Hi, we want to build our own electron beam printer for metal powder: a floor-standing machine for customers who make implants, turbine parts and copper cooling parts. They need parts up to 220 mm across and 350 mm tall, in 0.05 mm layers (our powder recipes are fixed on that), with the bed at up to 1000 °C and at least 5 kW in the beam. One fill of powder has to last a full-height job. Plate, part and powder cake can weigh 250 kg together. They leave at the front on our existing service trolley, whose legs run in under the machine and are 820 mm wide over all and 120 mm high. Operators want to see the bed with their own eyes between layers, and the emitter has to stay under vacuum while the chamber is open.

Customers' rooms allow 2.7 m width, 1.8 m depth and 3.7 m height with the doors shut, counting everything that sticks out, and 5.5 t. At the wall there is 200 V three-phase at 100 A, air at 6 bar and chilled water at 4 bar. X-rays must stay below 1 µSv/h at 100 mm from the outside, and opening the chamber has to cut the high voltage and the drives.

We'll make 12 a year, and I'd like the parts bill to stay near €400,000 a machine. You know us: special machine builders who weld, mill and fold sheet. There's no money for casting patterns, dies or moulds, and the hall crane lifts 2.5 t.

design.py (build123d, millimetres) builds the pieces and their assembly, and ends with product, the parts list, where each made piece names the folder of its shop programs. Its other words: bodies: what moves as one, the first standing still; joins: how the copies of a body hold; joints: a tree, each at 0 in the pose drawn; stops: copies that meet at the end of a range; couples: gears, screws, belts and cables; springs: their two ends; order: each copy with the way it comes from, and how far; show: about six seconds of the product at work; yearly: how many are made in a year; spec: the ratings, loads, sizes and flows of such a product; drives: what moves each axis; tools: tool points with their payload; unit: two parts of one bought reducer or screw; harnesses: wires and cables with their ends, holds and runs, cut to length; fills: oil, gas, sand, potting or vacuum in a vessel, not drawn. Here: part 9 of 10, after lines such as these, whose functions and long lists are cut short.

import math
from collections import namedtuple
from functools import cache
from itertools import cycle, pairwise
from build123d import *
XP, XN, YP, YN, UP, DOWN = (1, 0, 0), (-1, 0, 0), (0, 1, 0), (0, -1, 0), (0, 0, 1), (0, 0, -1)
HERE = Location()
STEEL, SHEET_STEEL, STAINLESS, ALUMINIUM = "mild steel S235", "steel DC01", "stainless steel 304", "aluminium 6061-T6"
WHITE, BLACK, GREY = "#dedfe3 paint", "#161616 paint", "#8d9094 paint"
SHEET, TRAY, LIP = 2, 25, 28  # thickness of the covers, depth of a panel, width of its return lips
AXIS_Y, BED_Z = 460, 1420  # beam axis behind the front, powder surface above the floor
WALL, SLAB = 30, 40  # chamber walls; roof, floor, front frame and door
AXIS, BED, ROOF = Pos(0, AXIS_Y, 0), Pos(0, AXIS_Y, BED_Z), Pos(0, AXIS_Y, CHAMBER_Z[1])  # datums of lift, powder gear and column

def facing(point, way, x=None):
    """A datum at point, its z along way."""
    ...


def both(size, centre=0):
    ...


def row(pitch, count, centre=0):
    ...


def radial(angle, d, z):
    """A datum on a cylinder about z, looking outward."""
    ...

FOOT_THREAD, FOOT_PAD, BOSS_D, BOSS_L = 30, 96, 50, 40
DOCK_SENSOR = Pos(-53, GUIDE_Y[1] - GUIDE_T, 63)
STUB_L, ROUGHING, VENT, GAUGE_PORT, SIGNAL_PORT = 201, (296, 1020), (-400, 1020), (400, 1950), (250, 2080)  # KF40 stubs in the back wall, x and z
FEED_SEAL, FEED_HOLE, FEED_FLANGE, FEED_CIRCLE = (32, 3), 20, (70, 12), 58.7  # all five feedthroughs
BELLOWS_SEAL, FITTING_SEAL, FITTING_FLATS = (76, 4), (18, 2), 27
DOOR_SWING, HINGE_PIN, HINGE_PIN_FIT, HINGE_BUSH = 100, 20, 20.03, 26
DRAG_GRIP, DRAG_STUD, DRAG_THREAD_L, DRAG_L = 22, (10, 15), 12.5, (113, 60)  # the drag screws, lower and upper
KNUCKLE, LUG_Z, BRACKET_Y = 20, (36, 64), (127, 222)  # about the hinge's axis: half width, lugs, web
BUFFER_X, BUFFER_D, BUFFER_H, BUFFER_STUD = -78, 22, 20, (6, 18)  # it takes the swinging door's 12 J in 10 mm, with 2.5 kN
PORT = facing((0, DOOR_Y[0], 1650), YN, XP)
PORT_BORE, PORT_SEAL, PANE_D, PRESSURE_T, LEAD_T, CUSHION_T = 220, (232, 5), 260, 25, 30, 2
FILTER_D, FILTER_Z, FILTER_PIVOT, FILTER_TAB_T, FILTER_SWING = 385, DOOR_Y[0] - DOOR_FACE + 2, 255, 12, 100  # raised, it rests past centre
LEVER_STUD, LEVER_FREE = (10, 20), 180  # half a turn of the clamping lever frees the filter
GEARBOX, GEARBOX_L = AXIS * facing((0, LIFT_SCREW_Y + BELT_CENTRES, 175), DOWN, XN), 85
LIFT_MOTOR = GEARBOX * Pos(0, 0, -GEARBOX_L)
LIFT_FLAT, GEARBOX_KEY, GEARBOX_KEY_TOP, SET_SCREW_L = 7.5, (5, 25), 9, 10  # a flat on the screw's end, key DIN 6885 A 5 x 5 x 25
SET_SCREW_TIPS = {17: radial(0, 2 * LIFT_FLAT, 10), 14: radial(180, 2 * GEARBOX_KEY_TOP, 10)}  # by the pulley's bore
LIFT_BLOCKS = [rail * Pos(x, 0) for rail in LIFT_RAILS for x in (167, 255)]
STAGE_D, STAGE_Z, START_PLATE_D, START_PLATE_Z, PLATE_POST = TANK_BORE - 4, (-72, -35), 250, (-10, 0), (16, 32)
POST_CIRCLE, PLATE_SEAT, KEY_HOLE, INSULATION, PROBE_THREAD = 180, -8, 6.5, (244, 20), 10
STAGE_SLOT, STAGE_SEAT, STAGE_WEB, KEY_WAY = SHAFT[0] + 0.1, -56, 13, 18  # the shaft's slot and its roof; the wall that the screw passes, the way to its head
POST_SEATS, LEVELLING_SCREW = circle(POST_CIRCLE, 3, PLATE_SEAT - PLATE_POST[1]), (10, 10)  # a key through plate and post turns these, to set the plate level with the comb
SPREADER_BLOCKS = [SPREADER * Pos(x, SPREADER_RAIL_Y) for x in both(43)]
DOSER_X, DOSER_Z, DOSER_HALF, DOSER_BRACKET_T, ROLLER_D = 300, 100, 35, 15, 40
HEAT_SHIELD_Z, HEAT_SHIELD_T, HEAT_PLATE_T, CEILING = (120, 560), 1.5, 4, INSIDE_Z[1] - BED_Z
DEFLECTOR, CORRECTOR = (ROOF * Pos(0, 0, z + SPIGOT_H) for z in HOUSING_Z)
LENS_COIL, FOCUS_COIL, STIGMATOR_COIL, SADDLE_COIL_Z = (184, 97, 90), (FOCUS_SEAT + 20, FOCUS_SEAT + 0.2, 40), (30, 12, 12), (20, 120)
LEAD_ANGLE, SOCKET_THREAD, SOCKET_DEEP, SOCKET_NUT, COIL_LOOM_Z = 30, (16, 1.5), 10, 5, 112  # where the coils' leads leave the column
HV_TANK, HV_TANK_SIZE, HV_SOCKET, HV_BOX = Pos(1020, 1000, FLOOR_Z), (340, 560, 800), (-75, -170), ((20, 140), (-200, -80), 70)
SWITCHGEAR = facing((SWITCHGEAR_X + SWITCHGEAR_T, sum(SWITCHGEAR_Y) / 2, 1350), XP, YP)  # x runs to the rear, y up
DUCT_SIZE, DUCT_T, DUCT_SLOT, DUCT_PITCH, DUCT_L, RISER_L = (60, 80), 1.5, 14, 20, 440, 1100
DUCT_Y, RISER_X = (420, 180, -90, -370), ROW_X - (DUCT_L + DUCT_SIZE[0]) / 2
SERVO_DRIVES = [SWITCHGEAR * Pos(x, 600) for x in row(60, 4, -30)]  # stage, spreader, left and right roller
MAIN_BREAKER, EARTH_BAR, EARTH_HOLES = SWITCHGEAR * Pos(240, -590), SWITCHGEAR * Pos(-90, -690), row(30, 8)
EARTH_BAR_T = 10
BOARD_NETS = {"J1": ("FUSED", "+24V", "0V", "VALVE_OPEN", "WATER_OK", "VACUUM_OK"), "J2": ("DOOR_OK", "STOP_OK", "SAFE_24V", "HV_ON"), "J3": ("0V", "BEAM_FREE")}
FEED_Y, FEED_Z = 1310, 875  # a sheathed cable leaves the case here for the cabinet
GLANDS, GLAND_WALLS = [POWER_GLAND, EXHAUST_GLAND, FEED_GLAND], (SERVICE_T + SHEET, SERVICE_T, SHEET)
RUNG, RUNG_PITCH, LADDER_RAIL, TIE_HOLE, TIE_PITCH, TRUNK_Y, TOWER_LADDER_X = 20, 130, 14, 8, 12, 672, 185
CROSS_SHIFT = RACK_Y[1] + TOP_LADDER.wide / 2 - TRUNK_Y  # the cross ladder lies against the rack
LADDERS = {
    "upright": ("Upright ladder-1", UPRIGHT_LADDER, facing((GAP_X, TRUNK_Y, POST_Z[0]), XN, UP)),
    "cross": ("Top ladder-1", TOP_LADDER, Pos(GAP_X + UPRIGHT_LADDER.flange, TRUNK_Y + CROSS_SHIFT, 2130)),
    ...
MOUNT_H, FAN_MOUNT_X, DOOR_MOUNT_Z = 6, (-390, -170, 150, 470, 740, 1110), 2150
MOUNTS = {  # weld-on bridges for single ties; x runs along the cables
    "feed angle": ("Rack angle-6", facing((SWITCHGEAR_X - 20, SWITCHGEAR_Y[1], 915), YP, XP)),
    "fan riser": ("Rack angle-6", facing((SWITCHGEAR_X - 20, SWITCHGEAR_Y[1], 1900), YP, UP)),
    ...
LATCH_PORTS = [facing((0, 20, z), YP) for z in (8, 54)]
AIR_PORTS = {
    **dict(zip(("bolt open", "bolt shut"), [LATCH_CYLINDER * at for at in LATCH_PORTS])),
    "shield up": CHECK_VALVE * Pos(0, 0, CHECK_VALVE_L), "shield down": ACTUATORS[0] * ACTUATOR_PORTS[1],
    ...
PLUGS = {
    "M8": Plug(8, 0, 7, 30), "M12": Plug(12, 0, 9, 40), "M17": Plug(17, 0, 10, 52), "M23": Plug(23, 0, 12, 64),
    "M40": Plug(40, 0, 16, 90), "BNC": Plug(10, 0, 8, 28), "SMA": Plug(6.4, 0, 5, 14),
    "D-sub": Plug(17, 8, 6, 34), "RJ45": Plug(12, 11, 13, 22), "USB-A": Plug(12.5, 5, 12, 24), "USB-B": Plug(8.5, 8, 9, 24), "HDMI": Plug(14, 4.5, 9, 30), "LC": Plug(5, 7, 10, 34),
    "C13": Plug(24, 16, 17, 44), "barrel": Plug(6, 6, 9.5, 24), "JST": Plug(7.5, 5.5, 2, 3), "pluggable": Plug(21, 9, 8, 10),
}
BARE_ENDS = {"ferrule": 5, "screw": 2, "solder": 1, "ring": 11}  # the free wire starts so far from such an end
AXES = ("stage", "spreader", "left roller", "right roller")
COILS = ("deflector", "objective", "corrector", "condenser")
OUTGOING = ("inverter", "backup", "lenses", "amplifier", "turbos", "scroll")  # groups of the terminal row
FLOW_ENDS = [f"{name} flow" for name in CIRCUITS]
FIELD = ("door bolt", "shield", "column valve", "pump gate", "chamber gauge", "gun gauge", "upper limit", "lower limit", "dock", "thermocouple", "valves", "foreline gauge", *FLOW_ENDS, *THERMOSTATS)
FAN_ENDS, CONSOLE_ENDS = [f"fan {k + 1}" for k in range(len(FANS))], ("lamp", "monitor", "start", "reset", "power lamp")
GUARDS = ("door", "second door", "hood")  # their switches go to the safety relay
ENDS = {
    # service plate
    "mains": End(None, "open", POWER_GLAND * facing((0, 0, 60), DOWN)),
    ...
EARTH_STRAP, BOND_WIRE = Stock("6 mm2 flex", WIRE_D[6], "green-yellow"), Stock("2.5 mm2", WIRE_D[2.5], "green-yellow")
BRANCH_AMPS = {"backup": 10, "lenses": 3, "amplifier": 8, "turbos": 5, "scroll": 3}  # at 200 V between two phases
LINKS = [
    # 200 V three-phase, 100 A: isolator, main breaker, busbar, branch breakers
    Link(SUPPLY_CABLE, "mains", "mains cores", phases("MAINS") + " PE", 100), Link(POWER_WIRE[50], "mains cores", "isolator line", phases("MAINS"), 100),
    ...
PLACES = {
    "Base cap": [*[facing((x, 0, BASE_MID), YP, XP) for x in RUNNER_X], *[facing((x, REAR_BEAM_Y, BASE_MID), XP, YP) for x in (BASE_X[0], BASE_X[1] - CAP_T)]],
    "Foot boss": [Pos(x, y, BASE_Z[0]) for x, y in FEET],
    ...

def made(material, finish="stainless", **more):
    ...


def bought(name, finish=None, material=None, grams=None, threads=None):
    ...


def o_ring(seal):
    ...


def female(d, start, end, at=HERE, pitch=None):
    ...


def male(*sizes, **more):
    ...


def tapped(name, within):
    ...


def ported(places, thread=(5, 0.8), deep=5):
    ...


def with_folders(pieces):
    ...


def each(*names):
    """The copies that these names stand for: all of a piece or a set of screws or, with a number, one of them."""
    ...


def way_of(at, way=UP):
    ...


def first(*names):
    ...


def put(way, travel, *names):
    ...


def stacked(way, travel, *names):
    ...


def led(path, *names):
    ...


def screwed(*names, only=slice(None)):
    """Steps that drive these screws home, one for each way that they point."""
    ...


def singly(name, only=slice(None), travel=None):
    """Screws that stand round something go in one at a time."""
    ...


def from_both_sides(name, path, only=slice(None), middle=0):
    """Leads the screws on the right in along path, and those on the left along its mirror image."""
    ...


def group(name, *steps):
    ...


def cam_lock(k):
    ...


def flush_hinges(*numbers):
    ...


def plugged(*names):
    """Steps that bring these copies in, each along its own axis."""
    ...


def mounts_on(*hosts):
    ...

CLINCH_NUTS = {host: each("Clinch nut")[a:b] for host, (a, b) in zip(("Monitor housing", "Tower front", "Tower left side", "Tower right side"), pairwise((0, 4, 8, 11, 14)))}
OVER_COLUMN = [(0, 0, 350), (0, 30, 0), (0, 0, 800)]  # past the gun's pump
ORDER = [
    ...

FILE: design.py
    led([(0, -12, 0), (0, 0, 260), (0, 500, 0)], "Isolator lid"),
    # covers
    put(YN, 120, "Pit guard"), *screwed("Pit guard screw"), put(YN, 200, "Apron rail"), *screwed("Apron rail screw"),
    group("lower cover", first("Lower cover"), put(YP, 100, "Lower cover cap")), put(YN, 200, "@lower cover"), *screwed("Lower cover right screw", "Lower cover left screw"),
    group("centre strip", first("Pocket"), put(YN, 200, "Pocket liner"), put(YN, 40, "Centre strip"), *stacked(YN, 60, "Stop guard", "Stop button"), put(YP, 30, "Stop contacts")),
    put(YN, 400, "@centre strip"), led([(0, 50, 0), (60, 0, 0), (0, -300, 0)], "Strip screw"),
    put(XP, 50, "Front grip panel", "Rear grip panel", "Front side panel", "Rear side panel"), *screwed("Side panel screw"),
    group("cabinet top", first("Cabinet top"), put(UP, 20, "Lamp base", "Green lamp", "Amber lamp", "Red lamp"), *screwed("Lamp screw")),
    put(UP, 50, "@cabinet top"), *screwed("Cabinet top screw"),
    group("monitor", first("Monitor housing"), *[led([(0, -10, 0), (x, 0, 0), (0, 60, 0)], nut) for nut, x in zip(CLINCH_NUTS["Monitor housing"], (40, 40, -40, -40))],
          put(DOWN, 20, "Monitor grip"), *screwed("Monitor grip screw"), put(YN, 60, "Monitor", "Screen")),
    group("flap", first("Flap"), put(XN, 20, "Flap cheek-1"), put(XP, 20, "Flap cheek-2"), put(YP, 60, "Keyboard"),
          put(XN, 30, "Dowel pin-3", "Dowel pin-4"), put(XP, 30, "Dowel pin-5", "Dowel pin-6"), put(XN, 30, "Pivot block-1"), put(XP, 30, "Pivot block-2")),
    group("console", first("Console box"), *mounts_on("Console box"), *stacked(YN, 80, "Flap catch", "@monitor", "@flap"),
          *screwed("Monitor housing screw", "Monitor screw", "Pivot block screw")),
    group("cabinet door", first("Cabinet door"), put(DOWN, 20, "Cabinet door cap-1"), put(UP, 20, "Cabinet door cap-2"), put(YP, 70, "Hinge strip", "Console rail", "Earth stud-6"),
          *flush_hinges(1, 2, 3, 4), put(YN, 40, "USB socket", "Start button", "Reset button", "Power lamp"), put(YP, 100, "@console"), *screwed("Console screw"), *cam_lock(1)[:2]),
    group("side door", first("Side door"), *plugged("Earth stud-8"), *flush_hinges(5, 6, 7, 8), *cam_lock(2)[:2]),
    put(YN, 80, "Cabinet door gasket"), put(XP, 40, "Side door gasket"), put(YN, 300, "@cabinet door"), led([(15, 0, 0), (0, 600, 0)], "Duct cover"), put(XP, 300, "Riser cover"),
    put(XP, 120, "@side door"), led([(0, 80, 0), (-70, 0, 0), (0, 1400, 0)], "Panel hinge screw"),
    led([(0, 15, 0), (0, 0, 900), (250, 0, 0), (0, 1400, 0)], "Lock tongue-1"), *cam_lock(1)[3:], *cam_lock(2)[2:],
    put(UP, 30, "Tower pillar"), group("chamber top", first("Chamber top"), put(DOWN, 20, "Lintel")), led(OVER_COLUMN, "@chamber top"), *screwed("Chamber top screw"),
    group("hood", first("Hood brow"), put(XN, 60, "Hood left side"), put(XP, 60, "Hood right side"), *flush_hinges(9, 10)),
    *[group(host.lower(), first(host), *plugged(*CLINCH_NUTS[host])) for host in ("Tower front", "Tower left side", "Tower right side")],
    group("tower", first("Tower foot"), put(UP, 30, "Tower post"), put(XN, 150, "@tower left side"), put(XP, 150, "@tower right side"), put(UP, 20, "Tower top"),
          put(YN, 20, "Hood magnet"), led([(0, 20, 0), (200, 0, 0), (0, 700, 0)], "Hood switch"), *screwed("Hood switch screw"),
          put(YN, 400, "@hood"), led([(0, 15, 0), (-200, 0, 0), (0, 700, 0)], "Tower hinge screw")),
    led(OVER_COLUMN, "@tower"), *singly("Tower screw", slice(0, 6, 3)), *singly("Tower screw", slice(2, 6, 3), 40),
    *from_both_sides("Tower screw", [(0, 0, 25), (-100, 0, 0), (0, -700, 0)], slice(1, 6, 3)),
    put(YN, 550, "@tower front"), led([(0, 15, 0), (130, 0, 0), (0, 1100, 0)], *each("Tower front screw")[:2]),
    led([(0, 15, 0), (-100, 0, 0), (0, -150, 0), (-406, 0, 0), (0, 1250, 0)], *each("Tower front screw")[2:]), put(YP, 30, "Tower back"), *screwed("Tower back screw"),
    put(XN, 150, "Left panel"), *screwed("Left panel screw"),
    *[group(f"rear panel {k}", first(f"Rear panel-{k}"), put(YP, 110, f"Fan-{2 * k - 1}", f"Fan-{2 * k}", f"Air filter-{k}")) for k in (1, 2)],
    *stacked(YP, 60, "@rear panel 1", "@rear panel 2", "Service panel"), *screwed("Rear panel screw"),
]


# ======== Harnesses ========
Hold = namedtuple("Hold", "kind on point along normal", defaults=(None,))  # a tie, a gland, or a loose fork (in a duct, if on names one)
FORK_LEAD, BEND_R = 45, (40, 110)  # a branch leaves a duct's bundle so far ahead of its slot; bends have eight diameters, within these limits
SLACK = 1.02  # a bent run is cut so much longer than its line


def xyz(vector):
    return tuple(round(v, 2) for v in vector)


def tie(on, at):
    return Hold("tie", on, xyz(at.position), tuple(way_of(at, XP)), tuple(way_of(at)))


def rungs(ladder, lane, *numbers, back=False):
    """Ties on these rungs, so far beside the ladder's middle."""
    copy, size, at = LADDERS[ladder]
    return [tie(copy, at * Pos(size.first + RUNG_PITCH * k, lane) * (facing((0, 0, -SHEET), DOWN, XP) if back else HERE)) for k in numbers]


def bridges(*names):
    return [tie(f"Tie mount-{list(MOUNTS).index(name) + 1}", MOUNTS[name][1] * Pos(0, 0, MOUNT_H)) for name in names]


def pinched(name):
    """In the vacuum the leads pass under a stainless bridge, which is pinched down on them: there are no plastic ties."""
    at = MOUNTS[name][1]
    return [Hold("by", bridges(name)[0].on, xyz((at * Pos(0, 0, MOUNT_H / 2)).position), tuple(way_of(at, XP)))]


def fork(point, along, duct=None):
    return Hold("fork", duct, xyz(point), xyz(along))


def mouth(name):
    plug = PLUGS.get(ENDS[name].by.split()[0])
    return ENDS[name].at * Pos(0, 0, plug.deep if plug and not plug.high else 0)


def ahead(name, distance=0):
    """The point so far from the back of an end's plug or terminal."""
    kind = ENDS[name].by.split()[0]
    return xyz((mouth(name) * Pos(0, 0, distance + (PLUGS[kind].stands if kind in PLUGS else BARE_ENDS.get(kind, 0)))).position)


def into(name, distance=50):
    return [ahead(name, distance), name]


def out_of(name, distance=50):
    return into(name, distance)[::-1]


def loop(a, b, distance=50):
    return [*out_of(a, distance), *into(b, distance)]


def panel(x, y, z):
    return xyz((SWITCHGEAR * Pos(x, y, z)).position)


def slot_of(name):
    return DUCT_PITCH * round((SWITCHGEAR.inverse() * ENDS[name].at).position.X / DUCT_PITCH)


def drop(duct, name, level=None):
    """From the middle of a duct through a slot to an end on the mounting plate."""
    _, y, z = (SWITCHGEAR.inverse() * Pos(ahead(name, 25))).position
    x, out, z = slot_of(name), y - DUCT_Y[duct], min(z, DUCT_SIZE[1] - 16)
    outside = [panel(x, DUCT_Y[duct] + math.copysign(DUCT_SIZE[0] / 2 + 10, out), z), *([ahead(name, 25)] if abs(out) > DUCT_SIZE[0] else [])]
    return [panel(x, DUCT_Y[duct], (z + (level or z)) / 2), *outside, name]


def across(duct, a, b):
    return [*drop(duct, a)[::-1], *drop(duct, b)]


def comb(stem, duct, level, names, way=1):
    """The bundle goes on from stem along a duct, and gives off a branch to each of these ends."""
    slots = sorted({slot_of(name) for name in names})[::way]
    forks = {slot: fork(panel(slot - way * FORK_LEAD, DUCT_Y[duct], level), YP, f"Wiring duct-{duct + 1}") for slot in slots}
    return [[*stem, *forks.values()], *[[forks[slot_of(name)], *drop(duct, name, level=level)] for name in names]]


def riser(y, level):
    return panel(RISER_X, y, level)


def junction(duct, level):
    return riser(DUCT_Y[duct], level)


def riser_fork(y, level):
    return fork(riser(y, level), UP, "Riser duct-1")


def coil_loom(socket, at, radius, z, names):
    """Leads laced round a former, from the socket to each coil."""
    def on_ring(angle):
        return at * radial(LEAD_ANGLE + angle, 2 * radius, z)
    angles = {name: round(math.degrees(math.atan2(ahead(name)[1] - AXIS_Y, ahead(name)[0])) - LEAD_ANGLE - 40) % 360 + 40 for name in names}
    forks = {angle - 15: fork(on_ring(angle - 15).position, way_of(on_ring(angle - 15), XP)) for angle in angles.values()}
    return [[*out_of(socket, 20), *[forks.get(angle, xyz(on_ring(angle).position)) for angle in range(0, max(forks) + 1, 15)]],
            *[[forks[angle - 15], xyz(on_ring(angle).position), *into(name, 10)] for name, angle in angles.items()]]


def pins_of(name):
    """Which pin of an end each of its nets takes."""
    taken = dict.fromkeys(net for link in LINKS if name in link[1:3] for net in link.nets.split())
    return dict(zip(taken, map(str, ENDS[name].pins if isinstance(ENDS[name].pins, tuple) else range(1, len(taken) + 1))))


def described(name):
    end, at = ENDS[name], mouth(name)
    if end.by in BOARD_NETS:
        return {"board": end.on, "ref": end.by}
    places = row(end.pitch, len(end.pins) if isinstance(end.pins, tuple) else end.pins)
    holes = {"pins": {pin: xyz((at * Pos(places[int(pin) - 1], 0)).position) for pin in pins_of(name).values()}} if end.pitch else {}
    if end.by == "strip":
        return {"by": end.by, "at": xyz(at.position), "along": way_of(at)}
    label = {"keyed": "label"} if end.by.split()[0] in PLUGS else {}
    return {**({"on": end.on} if end.on else {}), "by": end.by, "at": xyz(at.position), "out": way_of(at), "row": way_of(at, XP), **holes, **label}


def runs_of(ways):
    """The runs from each end or hold to the next; a fork where nothing branches is a mere point."""
    runs = []
    for way in ways:
        marks = [k for k, station in enumerate(way) if isinstance(station, (str, Hold))]
        runs += [way[a:b + 1] for a, b in zip(marks, marks[1:])]
    for hold in [run[0] for run in runs if isinstance(run[0], Hold) and run[0].kind == "fork"]:
        meeting = [run for run in runs if hold in (run[0], run[-1])]
        if len(meeting) == 2:
            a, b = (run if run[0] == hold else run[::-1] for run in meeting)
            runs = [run for run in runs if run not in meeting] + [[*a[:0:-1], hold.point, *b[1:]]]
    return runs


def route(runs, start, goal, passed=()):
    """The numbers of the runs between two ends."""
    onward = [(k, run[-1] if run[0] == start else run[0]) for k, run in enumerate(runs) if k not in passed and start in (run[0], run[-1])]
    return passed if start == goal else max((route(runs, station, goal, (*passed, k)) for k, station in onward), default=())


def eased(points, radius):
    """The line through these points, with its corners rounded."""
    legs = [Vector(b) - Vector(a) for a, b in pairwise(points)]
    halves = [math.radians(a.get_angle(b)) / 2 for a, b in pairwise(legs)]
    rooms = [0.95 * leg.length / (math.tan(a) + math.tan(b) + 1e-9) for leg, (a, b) in zip(legs, pairwise([0, *halves, 0]))]
    line = [points[0]]
    for corner, (a, b), half, room in zip(map(Vector, points[1:]), pairwise(leg.normalized() for leg in legs), halves, pairwise(rooms)):
        if half > 0.02:
            r = min(radius, *room)
            line += map(xyz, (corner - a * r * math.tan(half), corner + (b - a).normalized() * (r / math.cos(half) - r), corner + b * r * math.tan(half)))
    return [*line, points[-1]]


def harness(name, after, *ways, cover=None):
    """A way lists ends, holds and the corners between them. Every link whose two ends lie on these ways belongs to the harness."""
    runs = runs_of(ways)
    routes = {link: found for link in LINKS if (found := route(runs, link.a, link.b))}
    stocks = [[link.stock for link, found in routes.items() if k in found for _ in (link.nets.split() if "mm2" in link.stock.kind else [link])] for k in range(len(runs))]
    bundles = [sum(s.d for s in inside) if len(inside) < 3 else 1.2 * math.hypot(*[s.d for s in inside]) for inside in stocks]
    stations = list(dict.fromkeys(station for run in runs for station in (run[0], run[-1])))
    names = {hold: f"{hold.kind} {k}" for k, hold in enumerate((s for s in stations if isinstance(s, Hold)), 1)}

    def place(station):
        if not isinstance(station, Hold):
            return ahead(station) if isinstance(station, str) else station
        thick = max(d for d, run in zip(bundles, runs) if station in run)
        return xyz(Vector(station.point) + Vector(station.normal) * (thick / 2 + 0.5)) if station.normal else station.point

    def laid(run, inside):
        a, *points, b = dict.fromkeys(run)
        start, goal = names.get(a, a), names.get(b, b)
        if all("mm2" in s.kind and s != EARTH_STRAP for s in inside):
            return {"via": [start, *points, goal], "dressed": True, **({"cover": cover} if cover and len(inside) > 1 else {})}
        line = eased([place(a), *points, place(b)], sorted((*BEND_R, 8 * max(s.d for s in inside)))[1])
        length = sum(math.dist(*leg) for leg in pairwise(line)) * (SLACK if line[2:] else 1)
        if a in names and b in names and a.kind == b.kind == "fork" and a.on and a.on == b.on:
            return {"via": [start, goal], "in": a.on}
        return {"via": [start, round(length, 1), *line[1:-1], goal], **({"cover": cover or "ties"} if len(inside) > 2 and length > 1.5 * RUNG_PITCH else {})}

    def cores(link):
        colours = cycle(link.stock.colours.split())
        return [[net, pins_of(link.a)[net], pins_of(link.b)[net], *(("green-yellow", 0) if net == "PE" else (next(colours), link.amps))] for net in link.nets.split()]

    return {
        "name": name, "after": each(after)[0], "ends": {end: described(end) for end in stations if end not in names},
        "holds": {label: {**({} if hold.kind == "fork" else {hold.kind: hold.on}), "at": place(hold), "along": hold.along} for hold, label in names.items()},
        "runs": [laid(run, inside) for run, inside in zip(runs, stocks)],
        "wires": [[net, f"{link.a}.{a}", f"{link.b}.{b}", f"{link.stock.kind} {colour}", amps] for link in routes if "mm2" in link.stock.kind for net, a, b, colour, amps in cores(link)],
        "cables": [{"kind": link.stock.kind, "d": link.stock.d, "from": link.a, "to": link.b, **({"cores": cores(link)} if link.nets else {})}
                   for link in routes if "mm2" not in link.stock.kind],
    }


# ---- The ways; six lanes on the wide ladders, three on the narrow ones
COIL_LANE, GUN_LANE, GUN_PUMP_LANE, MOTOR_LANE, SIGNAL_LANE, AIR_LANE, HIGH, MID, LOW = (TIE_PITCH * k for k in (-6, -4, -2, 1, 4, 6, 3, 0, -3))
MAINS_GRIP, EXHAUST_GRIP, FEED_GRIP = (Hold("by", f"Gland-{k}", xyz((at * Pos(0, 0, 10)).position), tuple(way_of(at))) for k, at in enumerate(GLANDS, 1))
TANK_TIE = tie("High-voltage tank-1", HV_TANK * facing((60, -HV_TANK_SIZE[1] / 2 - 14, 460), YN, UP))
EARTH_FORKS, CONTACTOR_FORKS = [fork(panel(x - 116, -630, EARTH_BAR_T + 1), YP) for x in EARTH_HOLES[6:0:-1]], [fork(panel(x, DUCT_Y[2], 60), YP) for x in (-50, -110)]
DRIVE_FORKS = [fork((1363, at.position.Y - 70, 2145), YP) for at in SERVO_DRIVES]
RACK_FORK, COAX_FORK = fork(panel(-262, DUCT_Y[2], 58), YP, "Wiring duct-3"), fork((340, 1100, SIGNAL_PORT[1]), YP)
AMPLIFIER_FORK, MOTOR_FORK = fork((1408, 664, 1065), UP), fork((1230, 684, 2144), XP)
ON_PLATE, ON_FRAME = "Board screw", each("Water fitting")[-1]  # the mounting plate is wired on the bench, the rest before the covers go on
HARNESSES = [
    # supply and earths
    harness("Mains feed", ON_FRAME, ["mains", MAINS_GRIP, *out_of("mains cores", 125), *into("isolator line", 73)],
            [*out_of("mains cores", 65), (700, 1265, 1025), (660, 1355, 1015), "earth stud 2"], cover="sleeve"),
    harness("Main circuit", ON_FRAME,
            [*out_of("isolator load", 73), (670, 1205, FEED_Z + 10), *into("feed start", 70), FEED_GRIP, *out_of("feed end", 30), (1185, 1320, 915),
             *bridges("feed angle"), (1290, 1320, 915), *into("main line", 88)],
            ["earth stud 1", (635, 1355, 850), *into("feed start")],
            [*bridges("feed angle"), (1290, 1325, 915), (1290, 1315, 810), (1230, 1312, 740), *bridges("earth feed"),
             (1230, 1311, 570), (1290, 1311, 570), *into("earth bar feed", 79)], cover="sleeve"),
    harness("Busbar feed", ON_PLATE, [*out_of("main load", 68), *into("busbar", 150)]),
    harness("Chamber earth", ON_FRAME, [*out_of("earth stud 3", 45), (480, 1300, 724), (480, 1300, 930), (480, 920, 930), *bridges("chamber earth"), "earth stud 4"]),
    harness("Generator earth", ON_FRAME, loop("earth bar 1", "generator earth", 69)),
    harness("Cabinet door strap", "@cabinet door", [*out_of("earth stud 5", 30), (1445, 45, 690), (1445, 45, 590), *into("earth stud 6", 30)]),
    harness("Side door strap", "@side door", [*out_of("earth stud 7", 30), (1520, 1015, 690), (1520, 1015, 590), *into("earth stud 8", 30)]),
    # on the mounting plate; the ducts count from the top
    harness("Contactor feeds", ON_PLATE, *[[f"{name} breaker", *[panel(slot_of(f"{name} contactor line"), y, 31) for y in both(38, DUCT_Y[3])], f"{name} contactor line"]
                                           for name in ("inverter", "drive")]),
    harness("Branch feeds", ON_PLATE, *[across(3, f"{name} breaker", f"{name} feed") for name in BRANCH_AMPS]),
    harness("Earths", ON_PLATE,
            [*EARTH_FORKS, panel(-245, -630, 12), riser_fork(-395, 20)],
            *[[*out_of(f"earth bar {7 - k}", 49), hold] for k, hold in enumerate(EARTH_FORKS)], *comb([riser_fork(-395, 20), junction(3, 20)], 3, 20, [f"{name} feed" for name in OUTGOING])),
    harness("Contactor link", ON_PLATE, across(2, "inverter contactor load", "guard contactor line")),
    harness("Inverter feed", ON_PLATE, [*drop(1, "guard contactor load")[::-1], junction(1, 30), junction(3, 36), *drop(3, "inverter feed")]),
    harness("Supply feed", ON_PLATE, [*drop(3, "supply breaker")[::-1], junction(3, 56), junction(2, 56), *drop(2, "supply line")]),
    harness("Supply earth", ON_PLATE, across(2, "supply earth", "supply line"), across(2, "control earth", "supply bond")),
    harness("Drive feed", ON_PLATE, *comb([riser_fork(0, 20), junction(2, 20)], 2, 20, ["drive contactor load", "drive earth"]),
            *comb([riser_fork(0, 20), junction(0, 20)], 0, 40, [f"{axis} drive line" for axis in AXES])),
    harness("Drive control", ON_PLATE, *comb(drop(0, "brake slice")[::-1], 0, 62, [f"{axis} drive brake" for axis in AXES], -1)),
    harness("Torque off", ON_PLATE, *comb([*drop(2, "safety torque off")[::-1], junction(2, 38), junction(0, 38)], 0, 72, [f"{axis} drive torque off" for axis in AXES])),
    harness("Drive bus", ON_PLATE, [*out_of("controller bus", 130), *into("stage drive bus in", 46)], *[loop(f"{a} drive bus out", f"{b} drive bus in", 46) for a, b in pairwise(AXES)]),
    harness("Control supply", ON_PLATE, across(1, "supply load", "controller supply"), across(1, "safety relay slice", "safety relay"), across(0, "board slice", "board J1")),
    harness("Guard contactor coil", ON_PLATE, across(1, "safety contactor", "guard contactor coil")),
    harness("Safety circuit", ON_PLATE,
            [*drop(2, "safety outputs", 66)[::-1], *CONTACTOR_FORKS, junction(2, 66), junction(0, 66), *drop(0, "board J2")],
            *[[hold, *drop(2, f"{name} contactor coil")] for hold, name in zip(CONTACTOR_FORKS, ("drive", "inverter"))]),
    # behind the rack
    harness("Inverter mains", ON_FRAME, ["inverter terminals", panel(-10, -145, 22), panel(-10, DUCT_Y[2], 24), junction(2, 24),
                                         (1277, 715, 1260), (1370, 690, 1200), *rungs("rack foot", HIGH + TIE_PITCH / 2, 4, 2, 1),
                                         (1409, 680, 560), (1409, 745, 390), *into("inverter", 79)]),
    harness("Rack mains", ON_FRAME, *comb([RACK_FORK], 2, 58, [f"{name} terminals" for name in list(BRANCH_AMPS)[:4]]),
            [RACK_FORK, (1311, 665, 1260), (1409, 665, 1230), *rungs("rack head", HIGH - TIE_PITCH, 0), AMPLIFIER_FORK,
             *rungs("rack foot", HIGH - TIE_PITCH, 3, 2), (1413, 664, 647), *into("backup", 60)],
            [AMPLIFIER_FORK, (1405, 664, 982), *into("amplifier", 60)], [*rungs("rack foot", HIGH - TIE_PITCH, 3), (1405, 664, 804), *into("lenses", 60)],
            [RACK_FORK, (1311, 665, 1260), (1413, 665, 1280), *rungs("rack head", HIGH - TIE_PITCH, 2, 4), (1413, 664, 1705), *into("turbos", 60)]),
    harness("Backed-up mains", ON_FRAME, *[[*out_of(f"backup outlet {k}", 42), (1409, 640, z), *rungs("rack foot", MID, 3)] for k, z in ((1, 700), (2, 735))],
            [*rungs("rack foot", MID, 3), *rungs("rack head", MID, 0, 1, 2), (1413, 640, 1430), *into("computer", 42)],
            [*rungs("rack head", MID, 1), (1405, 640, 1352), *into("scan generator", 42)]),
    harness("Rack links", ON_FRAME, *[loop(f"{name} output", f"{name} input") for name in ("x", "y", "focus")],
            loop("stigmator current", "stigmator input"), loop("computer scan", "scan network"), loop("computer serial", "turbos serial")),
    harness("Scan links", ON_FRAME, *[[*out_of(name, 40), (1412, 604, 1250), *rungs("rack head", LOW, 0)] for name in ("scan fibre", "scan link")],
            [*rungs("rack head", LOW, 0), *rungs("rack foot", LOW, 4, 2, 1), (1415, 604, 545), *into("inverter link", 45)],
            [*rungs("rack foot", LOW, 4), (1408, 604, 910), *into("lenses link", 40)]),
    harness("Network", ON_FRAME, [*out_of("computer network", 58), (1413, 640, 1490), *rungs("rack head", MID, 4), (1413, 640, 1690), (1400, 760, 1720), *into("controller network", 55)]),

    harness("Blanking", ON_FRAME, [*out_of("board J3", 45), panel(240, 480, 60), panel(240, DUCT_Y[0], 50), junction(0, 50),
                                   (1303, 615, 1770), (1413, 628, 1740), *rungs("rack head", -TIE_PITCH, 4, 3),
                                   (1413, 628, 1325), *into("scan blanking", 40)]),
    # high voltage, coils and detector
    harness("Generator", ON_FRAME, *[[*out_of(name, reach), TANK_TIE] for name, reach in (("inverter output", 132), ("inverter feedback", 98))],
            [TANK_TIE, *into("generator input", 150)], [TANK_TIE, *into("generator feedback", 80)]),
    harness("Gun cable", ON_FRAME, [*out_of("generator output", 150), (793, 624, 1560), *rungs("upright", GUN_LANE, 11, 13, back=True),
                                    (793, 624, 2080), (660, 624, 2213), *rungs("roof", GUN_LANE, 3, 1),
                                    (196, 624, 2213), *rungs("tower", GUN_LANE, 4, 2, 0), (196, 624, 2960), (235, 740, 3200), *into("gun", 170)]),  # the bight lets the plug be drawn
    harness("Coil cables", ON_FRAME, *[[*out_of(f"{name} current", 65), (860, 687, z), (792, 600, z + 110), *rungs("upright", COIL_LANE, rung, back=True)]
                                       for name, z, rung in (("objective", 860, 6), ("condenser", 850, 6), ("deflector", 1100, 8), ("corrector", 1090, 8))],
            [*rungs("upright", COIL_LANE, 6, 8, 10, 12, 13, back=True), (792, 600, 2080), (660, 600, 2211),
             *rungs("roof", COIL_LANE, 3, 2), (194, 600, 2211), *rungs("tower", COIL_LANE, 4, 3, 2)],
            [*rungs("roof", COIL_LANE, 2), (250, 600, 2211), *into("deflector", 60)],
            *[[*rungs("tower", COIL_LANE, rung), *into(name, 60)] for name, rung in zip(COILS[1:], (4, 3, 2))]),
    *[harness(f"{name.capitalize()} leads", f"Coil socket-{2 * k}", [*out_of(f"{name} leads", 14), *into(f"{name} coil", 20)]) for k, name in enumerate(COILS[1::2], 1)],
    harness("Deflector leads", "Coil socket-1", *coil_loom("deflector leads", DEFLECTOR, 80, SADDLE_COIL_Z[1] + 14, [f"{name} coil {k}" for name in "xy" for k in (1, 2)])),
    harness("Corrector leads", "Coil socket-3", *coil_loom("corrector leads", CORRECTOR, 80, COIL_LOOM_Z, [name for name in ENDS if name.startswith(("stigmator coil", "alignment coil"))]),
            loop("corrector leads", "focus coil", 14)),
    harness("Detector leads", ON_FRAME, [*out_of("feedthrough pins", 260), (90, 740, 2142), *pinched("ceiling")],
            *[[*pinched("ceiling"), (90, 620, 2140), *way, *into(f"plate {k}", 40)]
              for k, way in enumerate(([], [], [*pinched("left plate"), (-95, 620, 2142), (-150, 520, 2140)],
                                       [(160, 560, 2142), *pinched("right plate"), (160, 480, 2142), (140, 370, 2140)]), 1)]),
    harness("Detector coax", ON_FRAME, *[[*out_of(f"channel {k}", 150), (786, 744, 1330), *rungs("upright", AIR_LANE, 9, back=True)] for k in range(1, 5)],
            [*rungs("upright", AIR_LANE, 9, 11, 13, back=True), (786, 744, 2080), (680, 744, 2080), (640, 920, 2080), *bridges("coax"), (340, 920, 2080), COAX_FORK],
            *[[COAX_FORK, (340, 1178, 2080), *into(f"coax {k}")] for k in range(1, 5)]),
    # pumps and motors
    harness("Turbo cable", ON_FRAME, [*out_of("turbo drive", 80), (787, 720, 1620), *rungs("upright", SIGNAL_LANE, 9, 8, back=True), (787, 720, 1270), (680, 720, 1270), (680, 927, 1324),
                                      *rungs("back right", LOW, 0, 2), *into("turbo", 95)]),
    harness("Gun turbo cable", ON_FRAME, [*out_of("gun turbo drive", 65), (787, 648, 1700), *rungs("upright", GUN_PUMP_LANE, 12, 13, back=True),
                                          (787, 648, 2080), (660, 648, 2207), *rungs("roof", GUN_PUMP_LANE, 3, 1),
                                          (190, 648, 2207), *rungs("tower", GUN_PUMP_LANE, 4, 2, 0), (190, 648, 2910), (225, 824, 3020), (200, 824, 3190), *into("gun turbo", 80)]),
    harness("Motor cables", ON_FRAME,
            [*rungs("cross", MOTOR_LANE - CROSS_SHIFT, 3), MOTOR_FORK, (1363, 684, 2145), *DRIVE_FORKS],
            *[[hold, *into(f"{axis} drive {part}", reach)] for hold, axis in zip(DRIVE_FORKS, AXES) for part, reach in (("motor", 113), ("encoder", 89))],
            [MOTOR_FORK, (1285, 684, 2140), riser(780, 20), junction(2, 20), *drop(2, "scroll terminals")],
            [*rungs("cross", MOTOR_LANE - CROSS_SHIFT, 3, 1), (764, 684, 2162), *rungs("upright", MOTOR_LANE, 13, 12, 10, 9, 7, 5, 3),
             (772, 684, 564), (690, 790, 564), *rungs("lift", LOW, 4, 2, 1)],
            *[[*rungs("upright", MOTOR_LANE, 12), (766, 684, 1810), (725, 720, 1740), (740, 810, 1660), *into(f"spreader {part}", 55)] for part in ("motor", "encoder")],
            [*rungs("upright", MOTOR_LANE, 9), (767, 684, 1370), (690, 760, 1365), (690, 932, 1380), *rungs("back right", HIGH, 0, 1, 3), *rungs("back left", HIGH, 0, 1)],
            *[[*rungs(f"back {side}", HIGH, 1), (x, 932, 1385), *into(f"{side} roller {part}", reach)]
              for side, x in zip(("left", "right"), both(DOSER_X)) for part, reach in (("motor", 65), ("encoder", 78))],
            *[[*rungs("lift", LOW, 1), (135, 790, 564), (135, 790, 440), (125, 900, z), *into(f"stage {part}", reach)] for part, z, reach in (("motor", 351, 68), ("encoder", 387, 81))],
            [*rungs("lift", LOW, 1), (135, 790, 564), (135, 790, 480), (60, 940, 440), *into("scroll", 67)]),
    # sensors, fans and console; the console's bundle twists along the door's hinge
    harness("Field signals", "@centre strip",
            *comb([*rungs("cross", SIGNAL_LANE - CROSS_SHIFT, 2), (1110, 720, 2142), (1170, 790, 2142), riser(792, 46), junction(1, 46)],
                  1, 46, [*[f"{name} slice" for name in FIELD], *[f"safety {name}" for name in ("stop", *GUARDS, "gun plug", "dump valve")]]),
            [*rungs("cross", SIGNAL_LANE - CROSS_SHIFT, 2, 1), (766, 720, 2155), *rungs("upright", SIGNAL_LANE, 13, 11, 9, 7, 5, 4), (771, 720, 760),
             (738, 720, 636), (738, 800, 636), *rungs("lower", HIGH, 3, 2, 1), (763, 1225, 636), *into("valves", 35)],
            [*rungs("cross", SIGNAL_LANE - CROSS_SHIFT, 1), (730, 720, 2142), (650, 720, 2208), *rungs("roof", SIGNAL_LANE, 3, 1), (191, 720, 2208), *rungs("tower", SIGNAL_LANE, 4, 2, 1, 0),
             (188, 720, 2930), (85, 610, 2920), *bridges("gun gauge"), (200, 390, 2910), (283, 297, 2920), *into("gun gauge", 43)],
            [*rungs("roof", SIGNAL_LANE, 1), (240, 712, 2208), (140, 700, 2290), *into("shield")], [*rungs("tower", SIGNAL_LANE, 1), (190, 720, 2790), *into("column valve")],
            [*rungs("upright", SIGNAL_LANE, 13), (765, 720, 1930), (735, 740, 1916), (745, 820, 1916), *rungs("upper", HIGH, 3, 2, 1), (764, 1285, 1916), *into("chamber gauge", 60)],
            [*rungs("upper", HIGH, 2), (763, 1150, 1916), *into("pump gate", 90)],
            [*rungs("upright", SIGNAL_LANE, 11), (770, 720, 1670), (730, 700, 1636), (745, 580, 1636), *rungs("front", HIGH, 1, 2, 3), (762, 110, 1636), *into("stop", 57)],
            [*rungs("front", HIGH, 2), (762, 220, 1636), (710, 210, 1880), *into("door", 70)], [*rungs("front", HIGH, 3), (762, 105, 1636), *into("door bolt", 160)],
            *[[*rungs("lower", HIGH, 2), (760, 1095, 636), (752, 1135, 690), (800, 1190, ahead(name)[2]), *into(name, 43)] for name in FLOW_ENDS],
            [*rungs("front", HIGH, 1), (762, 370, 1636), (720, 390, 1800), *into("wall heat", 70)],
            [*rungs("tower", SIGNAL_LANE, 0), (188, 720, 2930), (150, 610, 3040), (195, 520, 3110), (195, 470, 3240), *into("gun heat")],
            [*rungs("front", HIGH, 2), (762, 220, 1636), (700, 190, 1800), *into("second door", 60)],
            [*rungs("lower", HIGH, 1), (763, 1180, 636), (560, 1180, 636), *into("dump valve")],
            [*rungs("tower", SIGNAL_LANE, 0), (188, 720, 2930), (85, 620, 2915), (-70, 615, 2912), *bridges("hood switch"), (-190, 410, 2920), *into("hood")],
            [*rungs("tower", SIGNAL_LANE, 0), (188, 720, 2930), (140, 600, 3040), (175, 545, 3120), *into("gun plug", 80)],
            [*rungs("upright", SIGNAL_LANE, 7), (771, 720, 1130), (680, 780, 1130), (660, 919, 1180), *bridges("foreline gauge"), (440, 919, 1180), *into("foreline gauge", 69)],
            [*rungs("upright", SIGNAL_LANE, 4), (771, 720, 636), (690, 791, 636), *rungs("lift", HIGH, 4, 2, 1)],
            [*rungs("lift", HIGH, 1), (150, 790, 636), (60, 770, 636), *into("upper limit", 35)],
            [*rungs("lift", HIGH, 1), (150, 790, 636), (75, 765, 630), (86, 740, 500), *bridges("lower limit"), (86, 740, 380), (60, 790, 310), *into("lower limit", 35)],
            [*rungs("lift", HIGH, 2), (270, 785, 636), (200, 765, 530), (134, 750, 450), *bridges("thermocouple"), (134, 580, 450), (170, 480, 560), *into("thermocouple", 120)],
            [*rungs("lift", HIGH, 2), (280, 790, 636), (160, 700, 400), *bridges("dock"), (134, 670, 63), *into("dock", 90)]),
    harness("Fans", ON_FRAME, *comb([*bridges("fan riser"), (1230, 1312, 1700), (1319, 1330, 1530)], 1, 66, [f"{name} slice" for name in FAN_ENDS], -1),
            [*bridges("fan riser"), (1230, 1312, 2190), (1170, 1352, 2190), *bridges("fan 6"), (810, 1322, 2190), *bridges(*[f"fan {k}" for k in range(5, 0, -1)])],
            [*bridges("fan riser"), (1230, 1312, 2160), *into("fan 3", 72)],
            *[[*bridges(f"fan {mount}"), (ahead(f"fan {k}")[0] - 15, 1352, 2185), *into(f"fan {k}", 40)] for k, mount in ((4, 6), (1, 2), (2, 1))]),
    harness("Console", "@cabinet door", *comb([*rungs("rack head", LOW, 4), (1407, 604, 1540), (1319, 690, 1530)], 1, 66, [f"{name} slice" for name in CONSOLE_ENDS]),
            *[[*out_of(name, 32), (1407, 604, 1525), *rungs("rack head", LOW, 4)] for name in ("computer video", *[f"computer usb {k}" for k in range(1, 5)])],
            [*rungs("rack head", LOW, 4), *bridges("rack rear"), (1409, 597, 2000), (1446, 640, 2150),
             *bridges("rack side", "rack front"), (1446, 47, 2150), (1525, 47, 2130), *bridges("door post"),
             (1525, 47, 1950), (1425, 55, 1730), (1462, 75, 1520), *bridges("door")],
            [*bridges("rack side"), (1475, 400, 2150), (1475, 200, 2130), *into("lamp", 100)],
            *[[*bridges("door"), (1462, 78, 1300), (ahead(name)[0], 88, ahead(name)[2]), name] for name in ("monitor", "touch", "video")],
            [*bridges("door", "console 1"), (1462, 72, 1170), *bridges("console 2", "console 3")],
            *[[*bridges("console 1"), (1462, 74, 1225), *into(name, 64)] for name in ("start", "reset", "power lamp")],
            *[[*bridges("console 3"), (1090, 71, 1170), *into(f"usb {k}", 64)] for k in (1, 2)],
            [*bridges("console 1"), (1462, 74, 1225), (1462, 82, 1170), (1453, 80, 1112), (1441, 46, 1056), *bridges("keyboard"), (1440, 49, 935), *into("keyboard", 46)]),
    # hoses
    harness("Air main", ON_FRAME, [*out_of("air outlet", 42), "air inlet"]),
    harness("Air hoses", ON_FRAME, *[[*out_of(f"{name} valve", 60), (755, 1120, 564), *rungs("lower", LOW, 2)] for name in (*AIR_PORTS, "pilot")],
            [*rungs("lower", LOW, 2, 3), (755, 744, 564), *rungs("upright", AIR_LANE, 3, 5, 7, 9, 11, 13), (772, 744, 2090), (660, 744, 2210),
             *rungs("roof", AIR_LANE, 3, 1), (192, 744, 2210), *rungs("tower", AIR_LANE, 4, 2, 1)],
            [*rungs("upright", AIR_LANE, 7), (767, 744, 1300), (715, 800, 1345), (715, 929, 1360), *rungs("back right", MID, 0, 2, 4),
             *rungs("back left", MID, 1, 3), (-500, 926, 1360), (-500, 1355, 1080), *into("vent", 45)],
            [*rungs("back right", MID, 0), (490, 929, 1360), (510, 1150, 1200), *into("roughing", 60)],
            [*rungs("back right", MID, 2), (225, 929, 1360), (225, 1010, 1610), *into("foreline", 72)],
            [*rungs("back right", MID, 2), (235, 929, 1360), (235, 985, 1290), (245, 985, 993), *into("gun foreline", 70)],
            [*rungs("upright", AIR_LANE, 9), (770, 744, 1530), (725, 720, 1564), (740, 580, 1564), *rungs("front", LOW, 1, 2)],
            *[[*rungs("front", LOW, 2), (761, 235, 1564), (690, 230, 1290), *into(name, 80)] for name in ("bolt open", "bolt shut")],
            [*rungs("upright", AIR_LANE, 11), (762, 744, 1844), *rungs("upper", LOW, 3, 2)], [*rungs("upper", LOW, 2), (761, 1125, 1844), *into("gate open", 74)],
            [*rungs("upper", LOW, 2), *into("gate shut", 74)], [*rungs("roof", AIR_LANE, 1), (240, 742, 2210), (150, 745, 2290), *into("pilot", 55)],
            [*rungs("roof", AIR_LANE, 1), (240, 742, 2210), (150, 715, 2290), *into("shield up")], [*rungs("tower", AIR_LANE, 4), (191, 744, 2400), *into("shield down")],
            [*rungs("tower", AIR_LANE, 1), (191, 744, 2800), *into("column open")], [*rungs("tower", AIR_LANE, 1), (191, 744, 2790), (115, 750, 2810), *into("column shut", 60)]),
    harness("Tank water", ON_FRAME, *[[*out_of(name, 200), (700, 900, 640), (700, 787, 600), *rungs("lift", MID, 4)] for name in ("tank supply", "tank return")],
            [*rungs("lift", MID, 4, 2, 0), (-145, 792, 620), *bridges("tank hose"), (-137, 600, 660), *into("tank inlet", 110)],
            [*rungs("lift", MID, 2), (220, 780, 600), (205, 690, 660), *into("tank outlet", 110)]),
    harness("Turbo water", ON_FRAME, *[[*out_of(name, 70), (450, 1190, 735), (430, 1197, 920), (300, 1197, 1110), *bridges("turbo hoses")] for name in ("turbo supply", "turbo return")],
            *[[*bridges("turbo hoses"), *into(name, 106)] for name in ("turbo inlet", "turbo outlet")]),
    harness("Column water", ON_FRAME, *[[*out_of(name, 120), (740, 1000, 780), (740, 790, 790), (735, 648, 820), *rungs("upright", GUN_PUMP_LANE, 5)]
                                        for name in ("column supply", "column return")],
            [*rungs("upright", GUN_PUMP_LANE, 5, 7, 9, 11, 13), (769, 648, 2060), (660, 678, 2213), *rungs("roof", MOTOR_LANE, 3, 1), (196, 684, 2213), *rungs("tower", MOTOR_LANE, 4, 2, 0)],
            [*rungs("tower", MOTOR_LANE, 4), (196, 684, 2400), (275, 620, 2420), *into("objective inlet", 95)], loop("objective outlet", "condenser inlet", 60),
            [*out_of("condenser outlet", 70), (276, 430, 2860), *into("gun inlet", 70)],
            [*rungs("tower", MOTOR_LANE, 0), (196, 684, 2890), (255, 660, 2950), *into("gun outlet", 70)],
            *[[*rungs("upright", GUN_PUMP_LANE, rung), *into(name, 100)] for name, rung in (("wall inlet", 13), ("wall outlet", 11))]),
    harness("Exhaust", ON_FRAME, [*out_of("exhaust nozzle", 150), (720, 1020, 400), EXHAUST_GRIP, "exhaust"]),
]

product = {
    "name": "Electron beam metal powder printer",
    "yearly": 12,
    "pieces": with_folders({
        "Left runner": made(STEEL, BLACK),
        "Middle runner": made(STEEL, BLACK),
        "Rear beam": made(STEEL, BLACK),
        "Front beam": made(STEEL, BLACK),
        "Middle beam": made(STEEL, BLACK),
        "Bay beam": made(STEEL, BLACK),
        "Right runner": made(STEEL, BLACK),
        "Base cap": made(STEEL, BLACK),
        "Anchor pad": made(STEEL, BLACK),
        "Foot boss": made(STEEL, BLACK, threads=[female(FOOT_THREAD, 0, BOSS_L)]),
        "Foot nut": bought("ISO4035 M30", "zinc steel"),
        "Foot stud": bought("levelling foot M30 x 110, pad 96, 30 kN", "zinc steel", "steel", 1300, [male(FOOT_THREAD, 42, 150)]),
        "Foot pad": bought("levelling foot M30 x 110, pad 96, 30 kN", "black paint", "cast iron", 650),
        "Leg": made(STEEL, BLACK),
        "Stand bar": made(STEEL, BLACK),
        "Left guide": made(STEEL, BLACK),
        "Right guide": made(STEEL, BLACK),
        "Trolley stop": made(STEEL, BLACK),
        "Dock sensor": bought("magnetic proximity sensor 24 V, flat housing", "black plastic", "PBT-GF30", 40, tapped("Dock sensor screw", DOCK_SENSOR)),
        "Pit guard lug": made(STEEL, BLACK),
        "Pit guard": made(SHEET_STEEL, GREY),
        "Pump shelf": made(STEEL, BLACK),
        "Left sill": made(STEEL, GREY),
        "Middle sill": made(STEEL, GREY),
        "Right sill": made(STEEL, GREY),
        "Rear sill": made(STEEL, GREY),
        "Left head rail": made(STEEL, GREY),
        "Middle head rail": made(STEEL, GREY),
        "Right head rail": made(STEEL, GREY),
        "Rear head rail": made(STEEL, GREY),
        "Outrigger": made(STEEL, GREY),
        "Cross rail": made(STEEL, GREY),
        "Post": made(STEEL, GREY),
        "Cabinet floor": made(STEEL, GREY),
        "Chamber frame": made(STAINLESS),
        "Door seal": bought("hollow O-ring cord 10 x 7.5, 60 Shore A, vulcanised ring 4810 long", "black rubber", "rubber FKM", 305),
        "Chamber floor": made(STAINLESS, threads=[female(16, 0, -24, at) for at in PLACES["Deck pillar"]]),
        "Chamber roof": made(STAINLESS, threads=[female(8, 0, -15, at) for at in PLACES["Shield hanger"]] + [female(10, 0, -18, at) for at in PLACES["Tower pillar"]]),
        "Chamber left wall": made(STAINLESS),
        "Chamber right wall": made(STAINLESS),
        "Chamber back wall": made(STAINLESS),
        "Chamber rib": made(STAINLESS),
        "Wall pipe": made(STAINLESS),
        "Floor rib": made(STAINLESS),
        "Hinge pad": made(STAINLESS),
        "Door sensor": bought("inductive safety sensor M12 x 60, 24 V", "nickel", "brass", 40, [male(12, 0, SLAB - 1, pitch=1)]),
        "Lift sensor": bought("inductive limit sensor M12 x 90, 24 V", "nickel", "brass", 50, [male(12, 30, 69, pitch=1)]),
        "Hinge bracket": made(STAINLESS),
        "Upper hinge leaf": made(STAINLESS, threads=[female(DRAG_STUD[0], HINGE_PIN / 2, KNUCKLE, facing((0, 0, 0), XN))]),
        "Lower hinge leaf": made(STAINLESS, threads=[female(DRAG_STUD[0], HINGE_PIN / 2, KNUCKLE, facing((0, 0, 0), XN))]),
        "Hinge pin": made("stainless steel 420", "stainless"),
        "Hinge bush": bought("sintered bronze bush 20 x 26 x 20", "bronze", "sintered bronze", 30),
        "Hinge washer": bought("bronze thrust washer 20 x 36 x 2", "bronze", "phosphor bronze", 12),
        "Door stop pin": bought("hardened dowel pin ISO 8734, 16 m6 x 50", "ground steel", "bearing steel", 78),
        "Stop arm": made(STAINLESS),
        "Door buffer": bought("co-polyester profile damper 22 x 20 with steel cap, 12 J in 10 mm, stud M6 x 18", "black rubber", "rubber TPE", 18, [male(BUFFER_STUD[0], -BUFFER_STUD[1], 0)]),
        "Upper drag screw": made("alloy steel 42CrMo4", "blackened steel", threads=[male(DRAG_STUD[0], 0, DRAG_THREAD_L)]),
        "Lower drag screw": made("alloy steel 42CrMo4", "blackened steel", threads=[male(DRAG_STUD[0], 0, DRAG_THREAD_L)]),
        "Door plate": made(STAINLESS, threads=[female(16, 0, -24, PORT * Pos(FILTER_PIVOT, 0)), *[female(8, 0, -15, at) for at in PLACES["Cover spacer"]]]),
        "Door rib": made(STAINLESS),
        "Keeper": made(STAINLESS),
        "Latch block": made(ALUMINIUM, "aluminium"),
        "Latch bolt": made("stainless steel 420", "stainless", threads=[female(6, 38, 27)]),
        "Latch cylinder": bought("compact air cylinder 25 x 25 with two reed switches", "aluminium", "aluminium", 200, ported(LATCH_PORTS)),
        "Latch piston": bought("compact air cylinder 25 x 25 with two reed switches", "stainless", STAINLESS, 50, [male(6, -38, -29)]),
        "Viewport seal": o_ring(PORT_SEAL),
        "Pressure glass": bought("borosilicate sight glass 260 x 25", "clear", "glass", 2960),
        "Lead glass": bought("X-ray shielding lead glass 260 x 30", "clear", "glass", 7600),
        "Glass cushion": made("rubber FKM", "black rubber"),
        "Viewport housing": made(STAINLESS),
        "Guard glass": bought("borosilicate glass disc 240 x 3", "clear", "glass", 300),
        "Guard ring": made(STAINLESS),
        "Filter post": made(STAINLESS, threads=[male(16, -FILTER_Z - 20, -FILTER_Z)]),
        "Dowel pin": bought("hardened dowel pin ISO 8734, 6 m6 x 20", "ground steel", "bearing steel", 4.4),
        "Filter glass": bought("dark filter glass, shade 5, 261 x 3", "#262624 paint", "glass", 400),
        "Filter ring": made(ALUMINIUM, "stainless"),
        "Filter arm": made("aluminium 7075-T6", "stainless"),
        "Filter lever": bought("clamping lever M10 x 20, 105 long", "chrome", "zinc", 170, [male(LEVER_STUD[0], -LEVER_STUD[1], 0)]),
        "Cover spacer": made(STAINLESS, threads=[male(8, -12, 0)]),
        "Door cover": made(SHEET_STEEL, WHITE),
        "Door cover cap": made(SHEET_STEEL, WHITE),
        "Handle": made(STAINLESS),
        "Handle backing": made(STEEL, "zinc steel"),
        "Lift head plate": made(STEEL, GREY, threads=[female(8, 0, -15, AXIS.inverse() * PLACES["Stop stud"][0])]),
        "Lift foot plate": made(STEEL, GREY, threads=[female(8, 0, -15, AXIS.inverse() * PLACES["Stop stud"][1])]),
        "Lift back plate": made(STEEL, GREY),
        "Lift cheek": made(STEEL, GREY),
        "Stop stud": made(STAINLESS, threads=[male(8, -12, 0)]),
        "Lift rail": bought("profile rail and carriage 25, standard, 608 long, 26.5 kN", "ground steel", "bearing steel", 1890),
        "Lift block": bought("profile rail and carriage 25, standard, 608 long, 26.5 kN", "ground steel", "bearing steel", 510, tapped("Saddle screw", LIFT_BLOCKS[0])[:4]),
        "Saddle": made(STEEL, "blackened steel"),
        "Lift arm": made(STEEL, "blackened steel"),
        "Lift screw": bought("ball screw and nut 25 x 5, thread 615 long, 16.9 kN", "bright steel", "bearing steel", 2400, [male(20, -68, -56, pitch=1)]),
        "Lift nut": bought("ball screw and nut 25 x 5, thread 615 long, 16.9 kN", "grey steel", "bearing steel", 368),
        "Lift support": bought("fixed screw support FK20, flange 85, pilot 57", "blackened steel", "steel C45", 641),
        "Lift support ring": bought("fixed screw support FK20, flange 85, pilot 57", "ground steel", "bearing steel", 123),
        "Lift lock nut": bought("precision lock nut M20 x 1", "blackened steel", "steel", 40, [female(20, 0, 11, pitch=1)]),
        "Lift bearing outer": bought("BEARING 6004"),
        "Lift bearing inner": bought("BEARING 6004"),
        "Screw pulley": bought("timing pulley 5M, 30 teeth, 15 wide, bore 17, tapped M5", "aluminium", "aluminium", 100, [female(5, 14, 1, SET_SCREW_TIPS[17])]),
        "Gearbox pulley": bought("timing pulley 5M, 30 teeth, 15 wide, bore 14 with keyway, tapped M5", "aluminium", "aluminium", 105, [female(5, 14, 0.3, SET_SCREW_TIPS[14])]),
        "Set screw": bought(f"ISO4026 M5x{SET_SCREW_L}"),
        "Lift belt": bought("timing belt 5M, 500 long, 15 wide", "black rubber", "rubber CR", 30),
        "Belt guard": made(SHEET_STEEL, BLACK),
        "Motor mount": made(ALUMINIUM, "aluminium"),
        "Gearbox housing": bought("planetary servo gearbox 60, round output, ratio 5, 40 N m", "black anodised", "aluminium and steel",
                                  900, tapped("Gearbox screw", GEARBOX) + tapped("Lift motor screw", GEARBOX)),
        "Gearbox shaft": bought("planetary servo gearbox 60, round output, ratio 5, 40 N m", "steel", "alloy steel 42CrMo4", 200),
        "Gearbox hub": bought("planetary servo gearbox 60, round output, ratio 5, 40 N m", "steel", "steel", 200, tapped("Hub screw", LIFT_MOTOR)),
        "Lift motor case": bought("AC servo motor 60 flange, 0.4 kW, 3000 rpm, brake, M17 and M12 sockets", "black paint", "aluminium and steel", 1357),
        "Lift motor shaft": bought("AC servo motor 60 flange, 0.4 kW, 3000 rpm, brake, M17 and M12 sockets", "steel", "steel C45", 203),
        "Shaft foot": made(STAINLESS),
        "Stage shaft": made(STAINLESS),
        "Bellows": bought("edge-welded bellows 60 x 90, 145 folds, stroke 440", "stainless", "stainless steel 316L", 1400),
        "Bellows seal": o_ring(BELLOWS_SEAL),
        "Bellows flange": made(STAINLESS),
        "Shaft wiper": bought("wiper ring 50 x 58 x 6 of stainless fibre felt, open to gas", "grey steel", "stainless fibre felt", 6),
        "Thermocouple": bought("thermocouple stem type N, 8 x 650, sprung coaxial contact, M10 vacuum gland", "stainless", "nickel alloy 625", 260, [male(10, 0, 10)]),
        "Deck pillar": made(STAINLESS, threads=[male(16, -20, 0)]),
        "Deck": made(STAINLESS, threads=[female(8, 0, -15, BED.inverse() * at) for at in PLACES["Stop stud"][2:]]),
        "Fence": made(STAINLESS),
        "Build tank": made(STAINLESS),
        "Tank jacket": made(STAINLESS),
        "Tank rail": made(STAINLESS),
        "Cold plate": made("copper", "copper"),
        "Bed ring": made("titanium grade 2", "grey steel"),
        "Cooling pipe": made("copper", "copper"),
        "Water feedthrough": bought("bored-through vacuum compression fitting, tube 10, M16 with face seal groove", "stainless", STAINLESS, 80, [male(16, -11, 0)]),
        "Fitting seal": o_ring(FITTING_SEAL),
        "Stage": made(STAINLESS),
        "Rim seal": bought("braided ceramic rope seal 8 x 10, 790 long", "white fabric", "ceramic fibre felt", 35),
        "Levelling screw": bought("ISO4026 M{}x{}".format(*LEVELLING_SCREW), "stainless"),
        "Plate post": made("titanium grade 5", "grey steel"),
        "Start plate": made("titanium grade 5", "grey steel"),
        "Plate probe": bought("spring-loaded thermocouple type N, tip 3, travel 6, M10, coaxial contact", "stainless", "nickel alloy 625", 20, [male(PROBE_THREAD, STAGE_SEAT, STAGE_Z[1])]),
        "Stage insulation": bought("alumina fibre insulating board for 1400 C, disc 244 x 20", "white fabric", "ceramic fibre board", 370),
        "Bin wall": made(STAINLESS),
        "Bin floor": made(STAINLESS),
        "Spreader rail": bought("profile rail and carriage 25, stainless, vacuum grease, 1000 long", "ground steel", "stainless steel 440C", 3210),
        "Spreader block": bought("profile rail and carriage 25, stainless, vacuum grease, 1000 long", "ground steel", "stainless steel 440C",
                                 510, tapped("Carriage screw", SPREADER_BLOCKS[0])[:4]),
        "Spreader nut": bought("ball screw and nut 20 x 20, thread 920 long, vacuum grease", "grey steel", "bearing steel", 300),
        "Spreader screw": bought("ball screw and nut 20 x 20, thread 920 long, vacuum grease", "bright steel", "bearing steel", 2250, [male(15, -48, -35, pitch=1)]),
        "Fixed support": bought("fixed screw support BK15, block 70 x 48, axis 28 high", "nickel", "steel C45", 520),
        "Fixed support ring": bought("fixed screw support BK15, block 70 x 48, axis 28 high", "ground steel", "bearing steel", 50),
        "Free support": bought("free screw support BF15, block 70 x 48, axis 28 high", "nickel", "steel C45", 380),
        "Free support ring": bought("free screw support BF15, block 70 x 48, axis 28 high", "ground steel", "bearing steel", 20),
        "Spreader lock nut": bought("precision lock nut M15 x 1", "stainless", "steel", 20, [female(15, 0, 8, pitch=1)]),
        "Carriage": made(ALUMINIUM, "aluminium"),
        "Spreader arm": made(STAINLESS),
        "Comb": made("stainless spring steel 301", "stainless"),
        "Comb clamp": made(STAINLESS),
        "Screw guard": made(STAINLESS),
        "Guard lid": made(STAINLESS),
        "Guard wall": made(STAINLESS),
        "Doser housing": made(STAINLESS),
        "Doser bracket": made(STAINLESS),
        "Doser wiper": bought("strip of stainless fibre felt 6 x 10, 290 long", "grey steel", "stainless fibre felt", 25),
        "Bearing bush": made(STAINLESS),
        "Dosing roller": made(STAINLESS),
        "Roller bearing outer": bought("BEARING 6001"),  # in stainless steel, with vacuum grease
        "Roller bearing inner": bought("BEARING 6001"),
        "Roller seal": bought("PTFE shaft seal 16 x 28 x 6", "white plastic", "PTFE", 6),
        "Hopper flange": made(STAINLESS),
        "Hopper shutter": made(STAINLESS),
        "Hopper wall": made(STAINLESS),
        "Hopper end": made(STAINLESS),
        "Hopper lid": made(STAINLESS),
        "Feedthrough seal": o_ring(FEED_SEAL),
        "Feedthrough housing": bought("rotary vacuum feedthrough, magnetic fluid, flange 70, shaft 12", "stainless", STAINLESS, 1000),
        "Feedthrough shaft": bought("rotary vacuum feedthrough, magnetic fluid, flange 70, shaft 12", "stainless", "stainless steel 420", 150),
        "Inner coupling": bought("Oldham coupling 32 x 40, PEEK disc, for 2 mm of offset, clamp hubs 12 and 12", "stainless", STAINLESS, 150),
        "Motor coupling": bought("bellows coupling 32 x 40, clamp hubs 12 and 14", "stainless", STAINLESS, 90),
        "Wall motor case": bought("AC servo motor 60 flange, 0.4 kW, 3000 rpm, M17 and M12 sockets", "black paint", "aluminium and steel", 1131),
        "Wall motor shaft": bought("AC servo motor 60 flange, 0.4 kW, 3000 rpm, M17 and M12 sockets", "steel", "steel C45", 169),
        "Lantern": made(ALUMINIUM, "aluminium"),
        "Shield hanger": made(STAINLESS, threads=[male(8, -12, 0)]),
        "Heat shield plate": made(STAINLESS),
        "Inner heat shield": made(STAINLESS),
        "Outer heat shield": made(STAINLESS),
        "Shield plate": made(STAINLESS),
        "Shield collar": made(STAINLESS),
        "Shield yoke": made(STAINLESS),
        "Shield rod": made(STAINLESS, threads=[female(8, CEILING - 10, CEILING - 24)]),
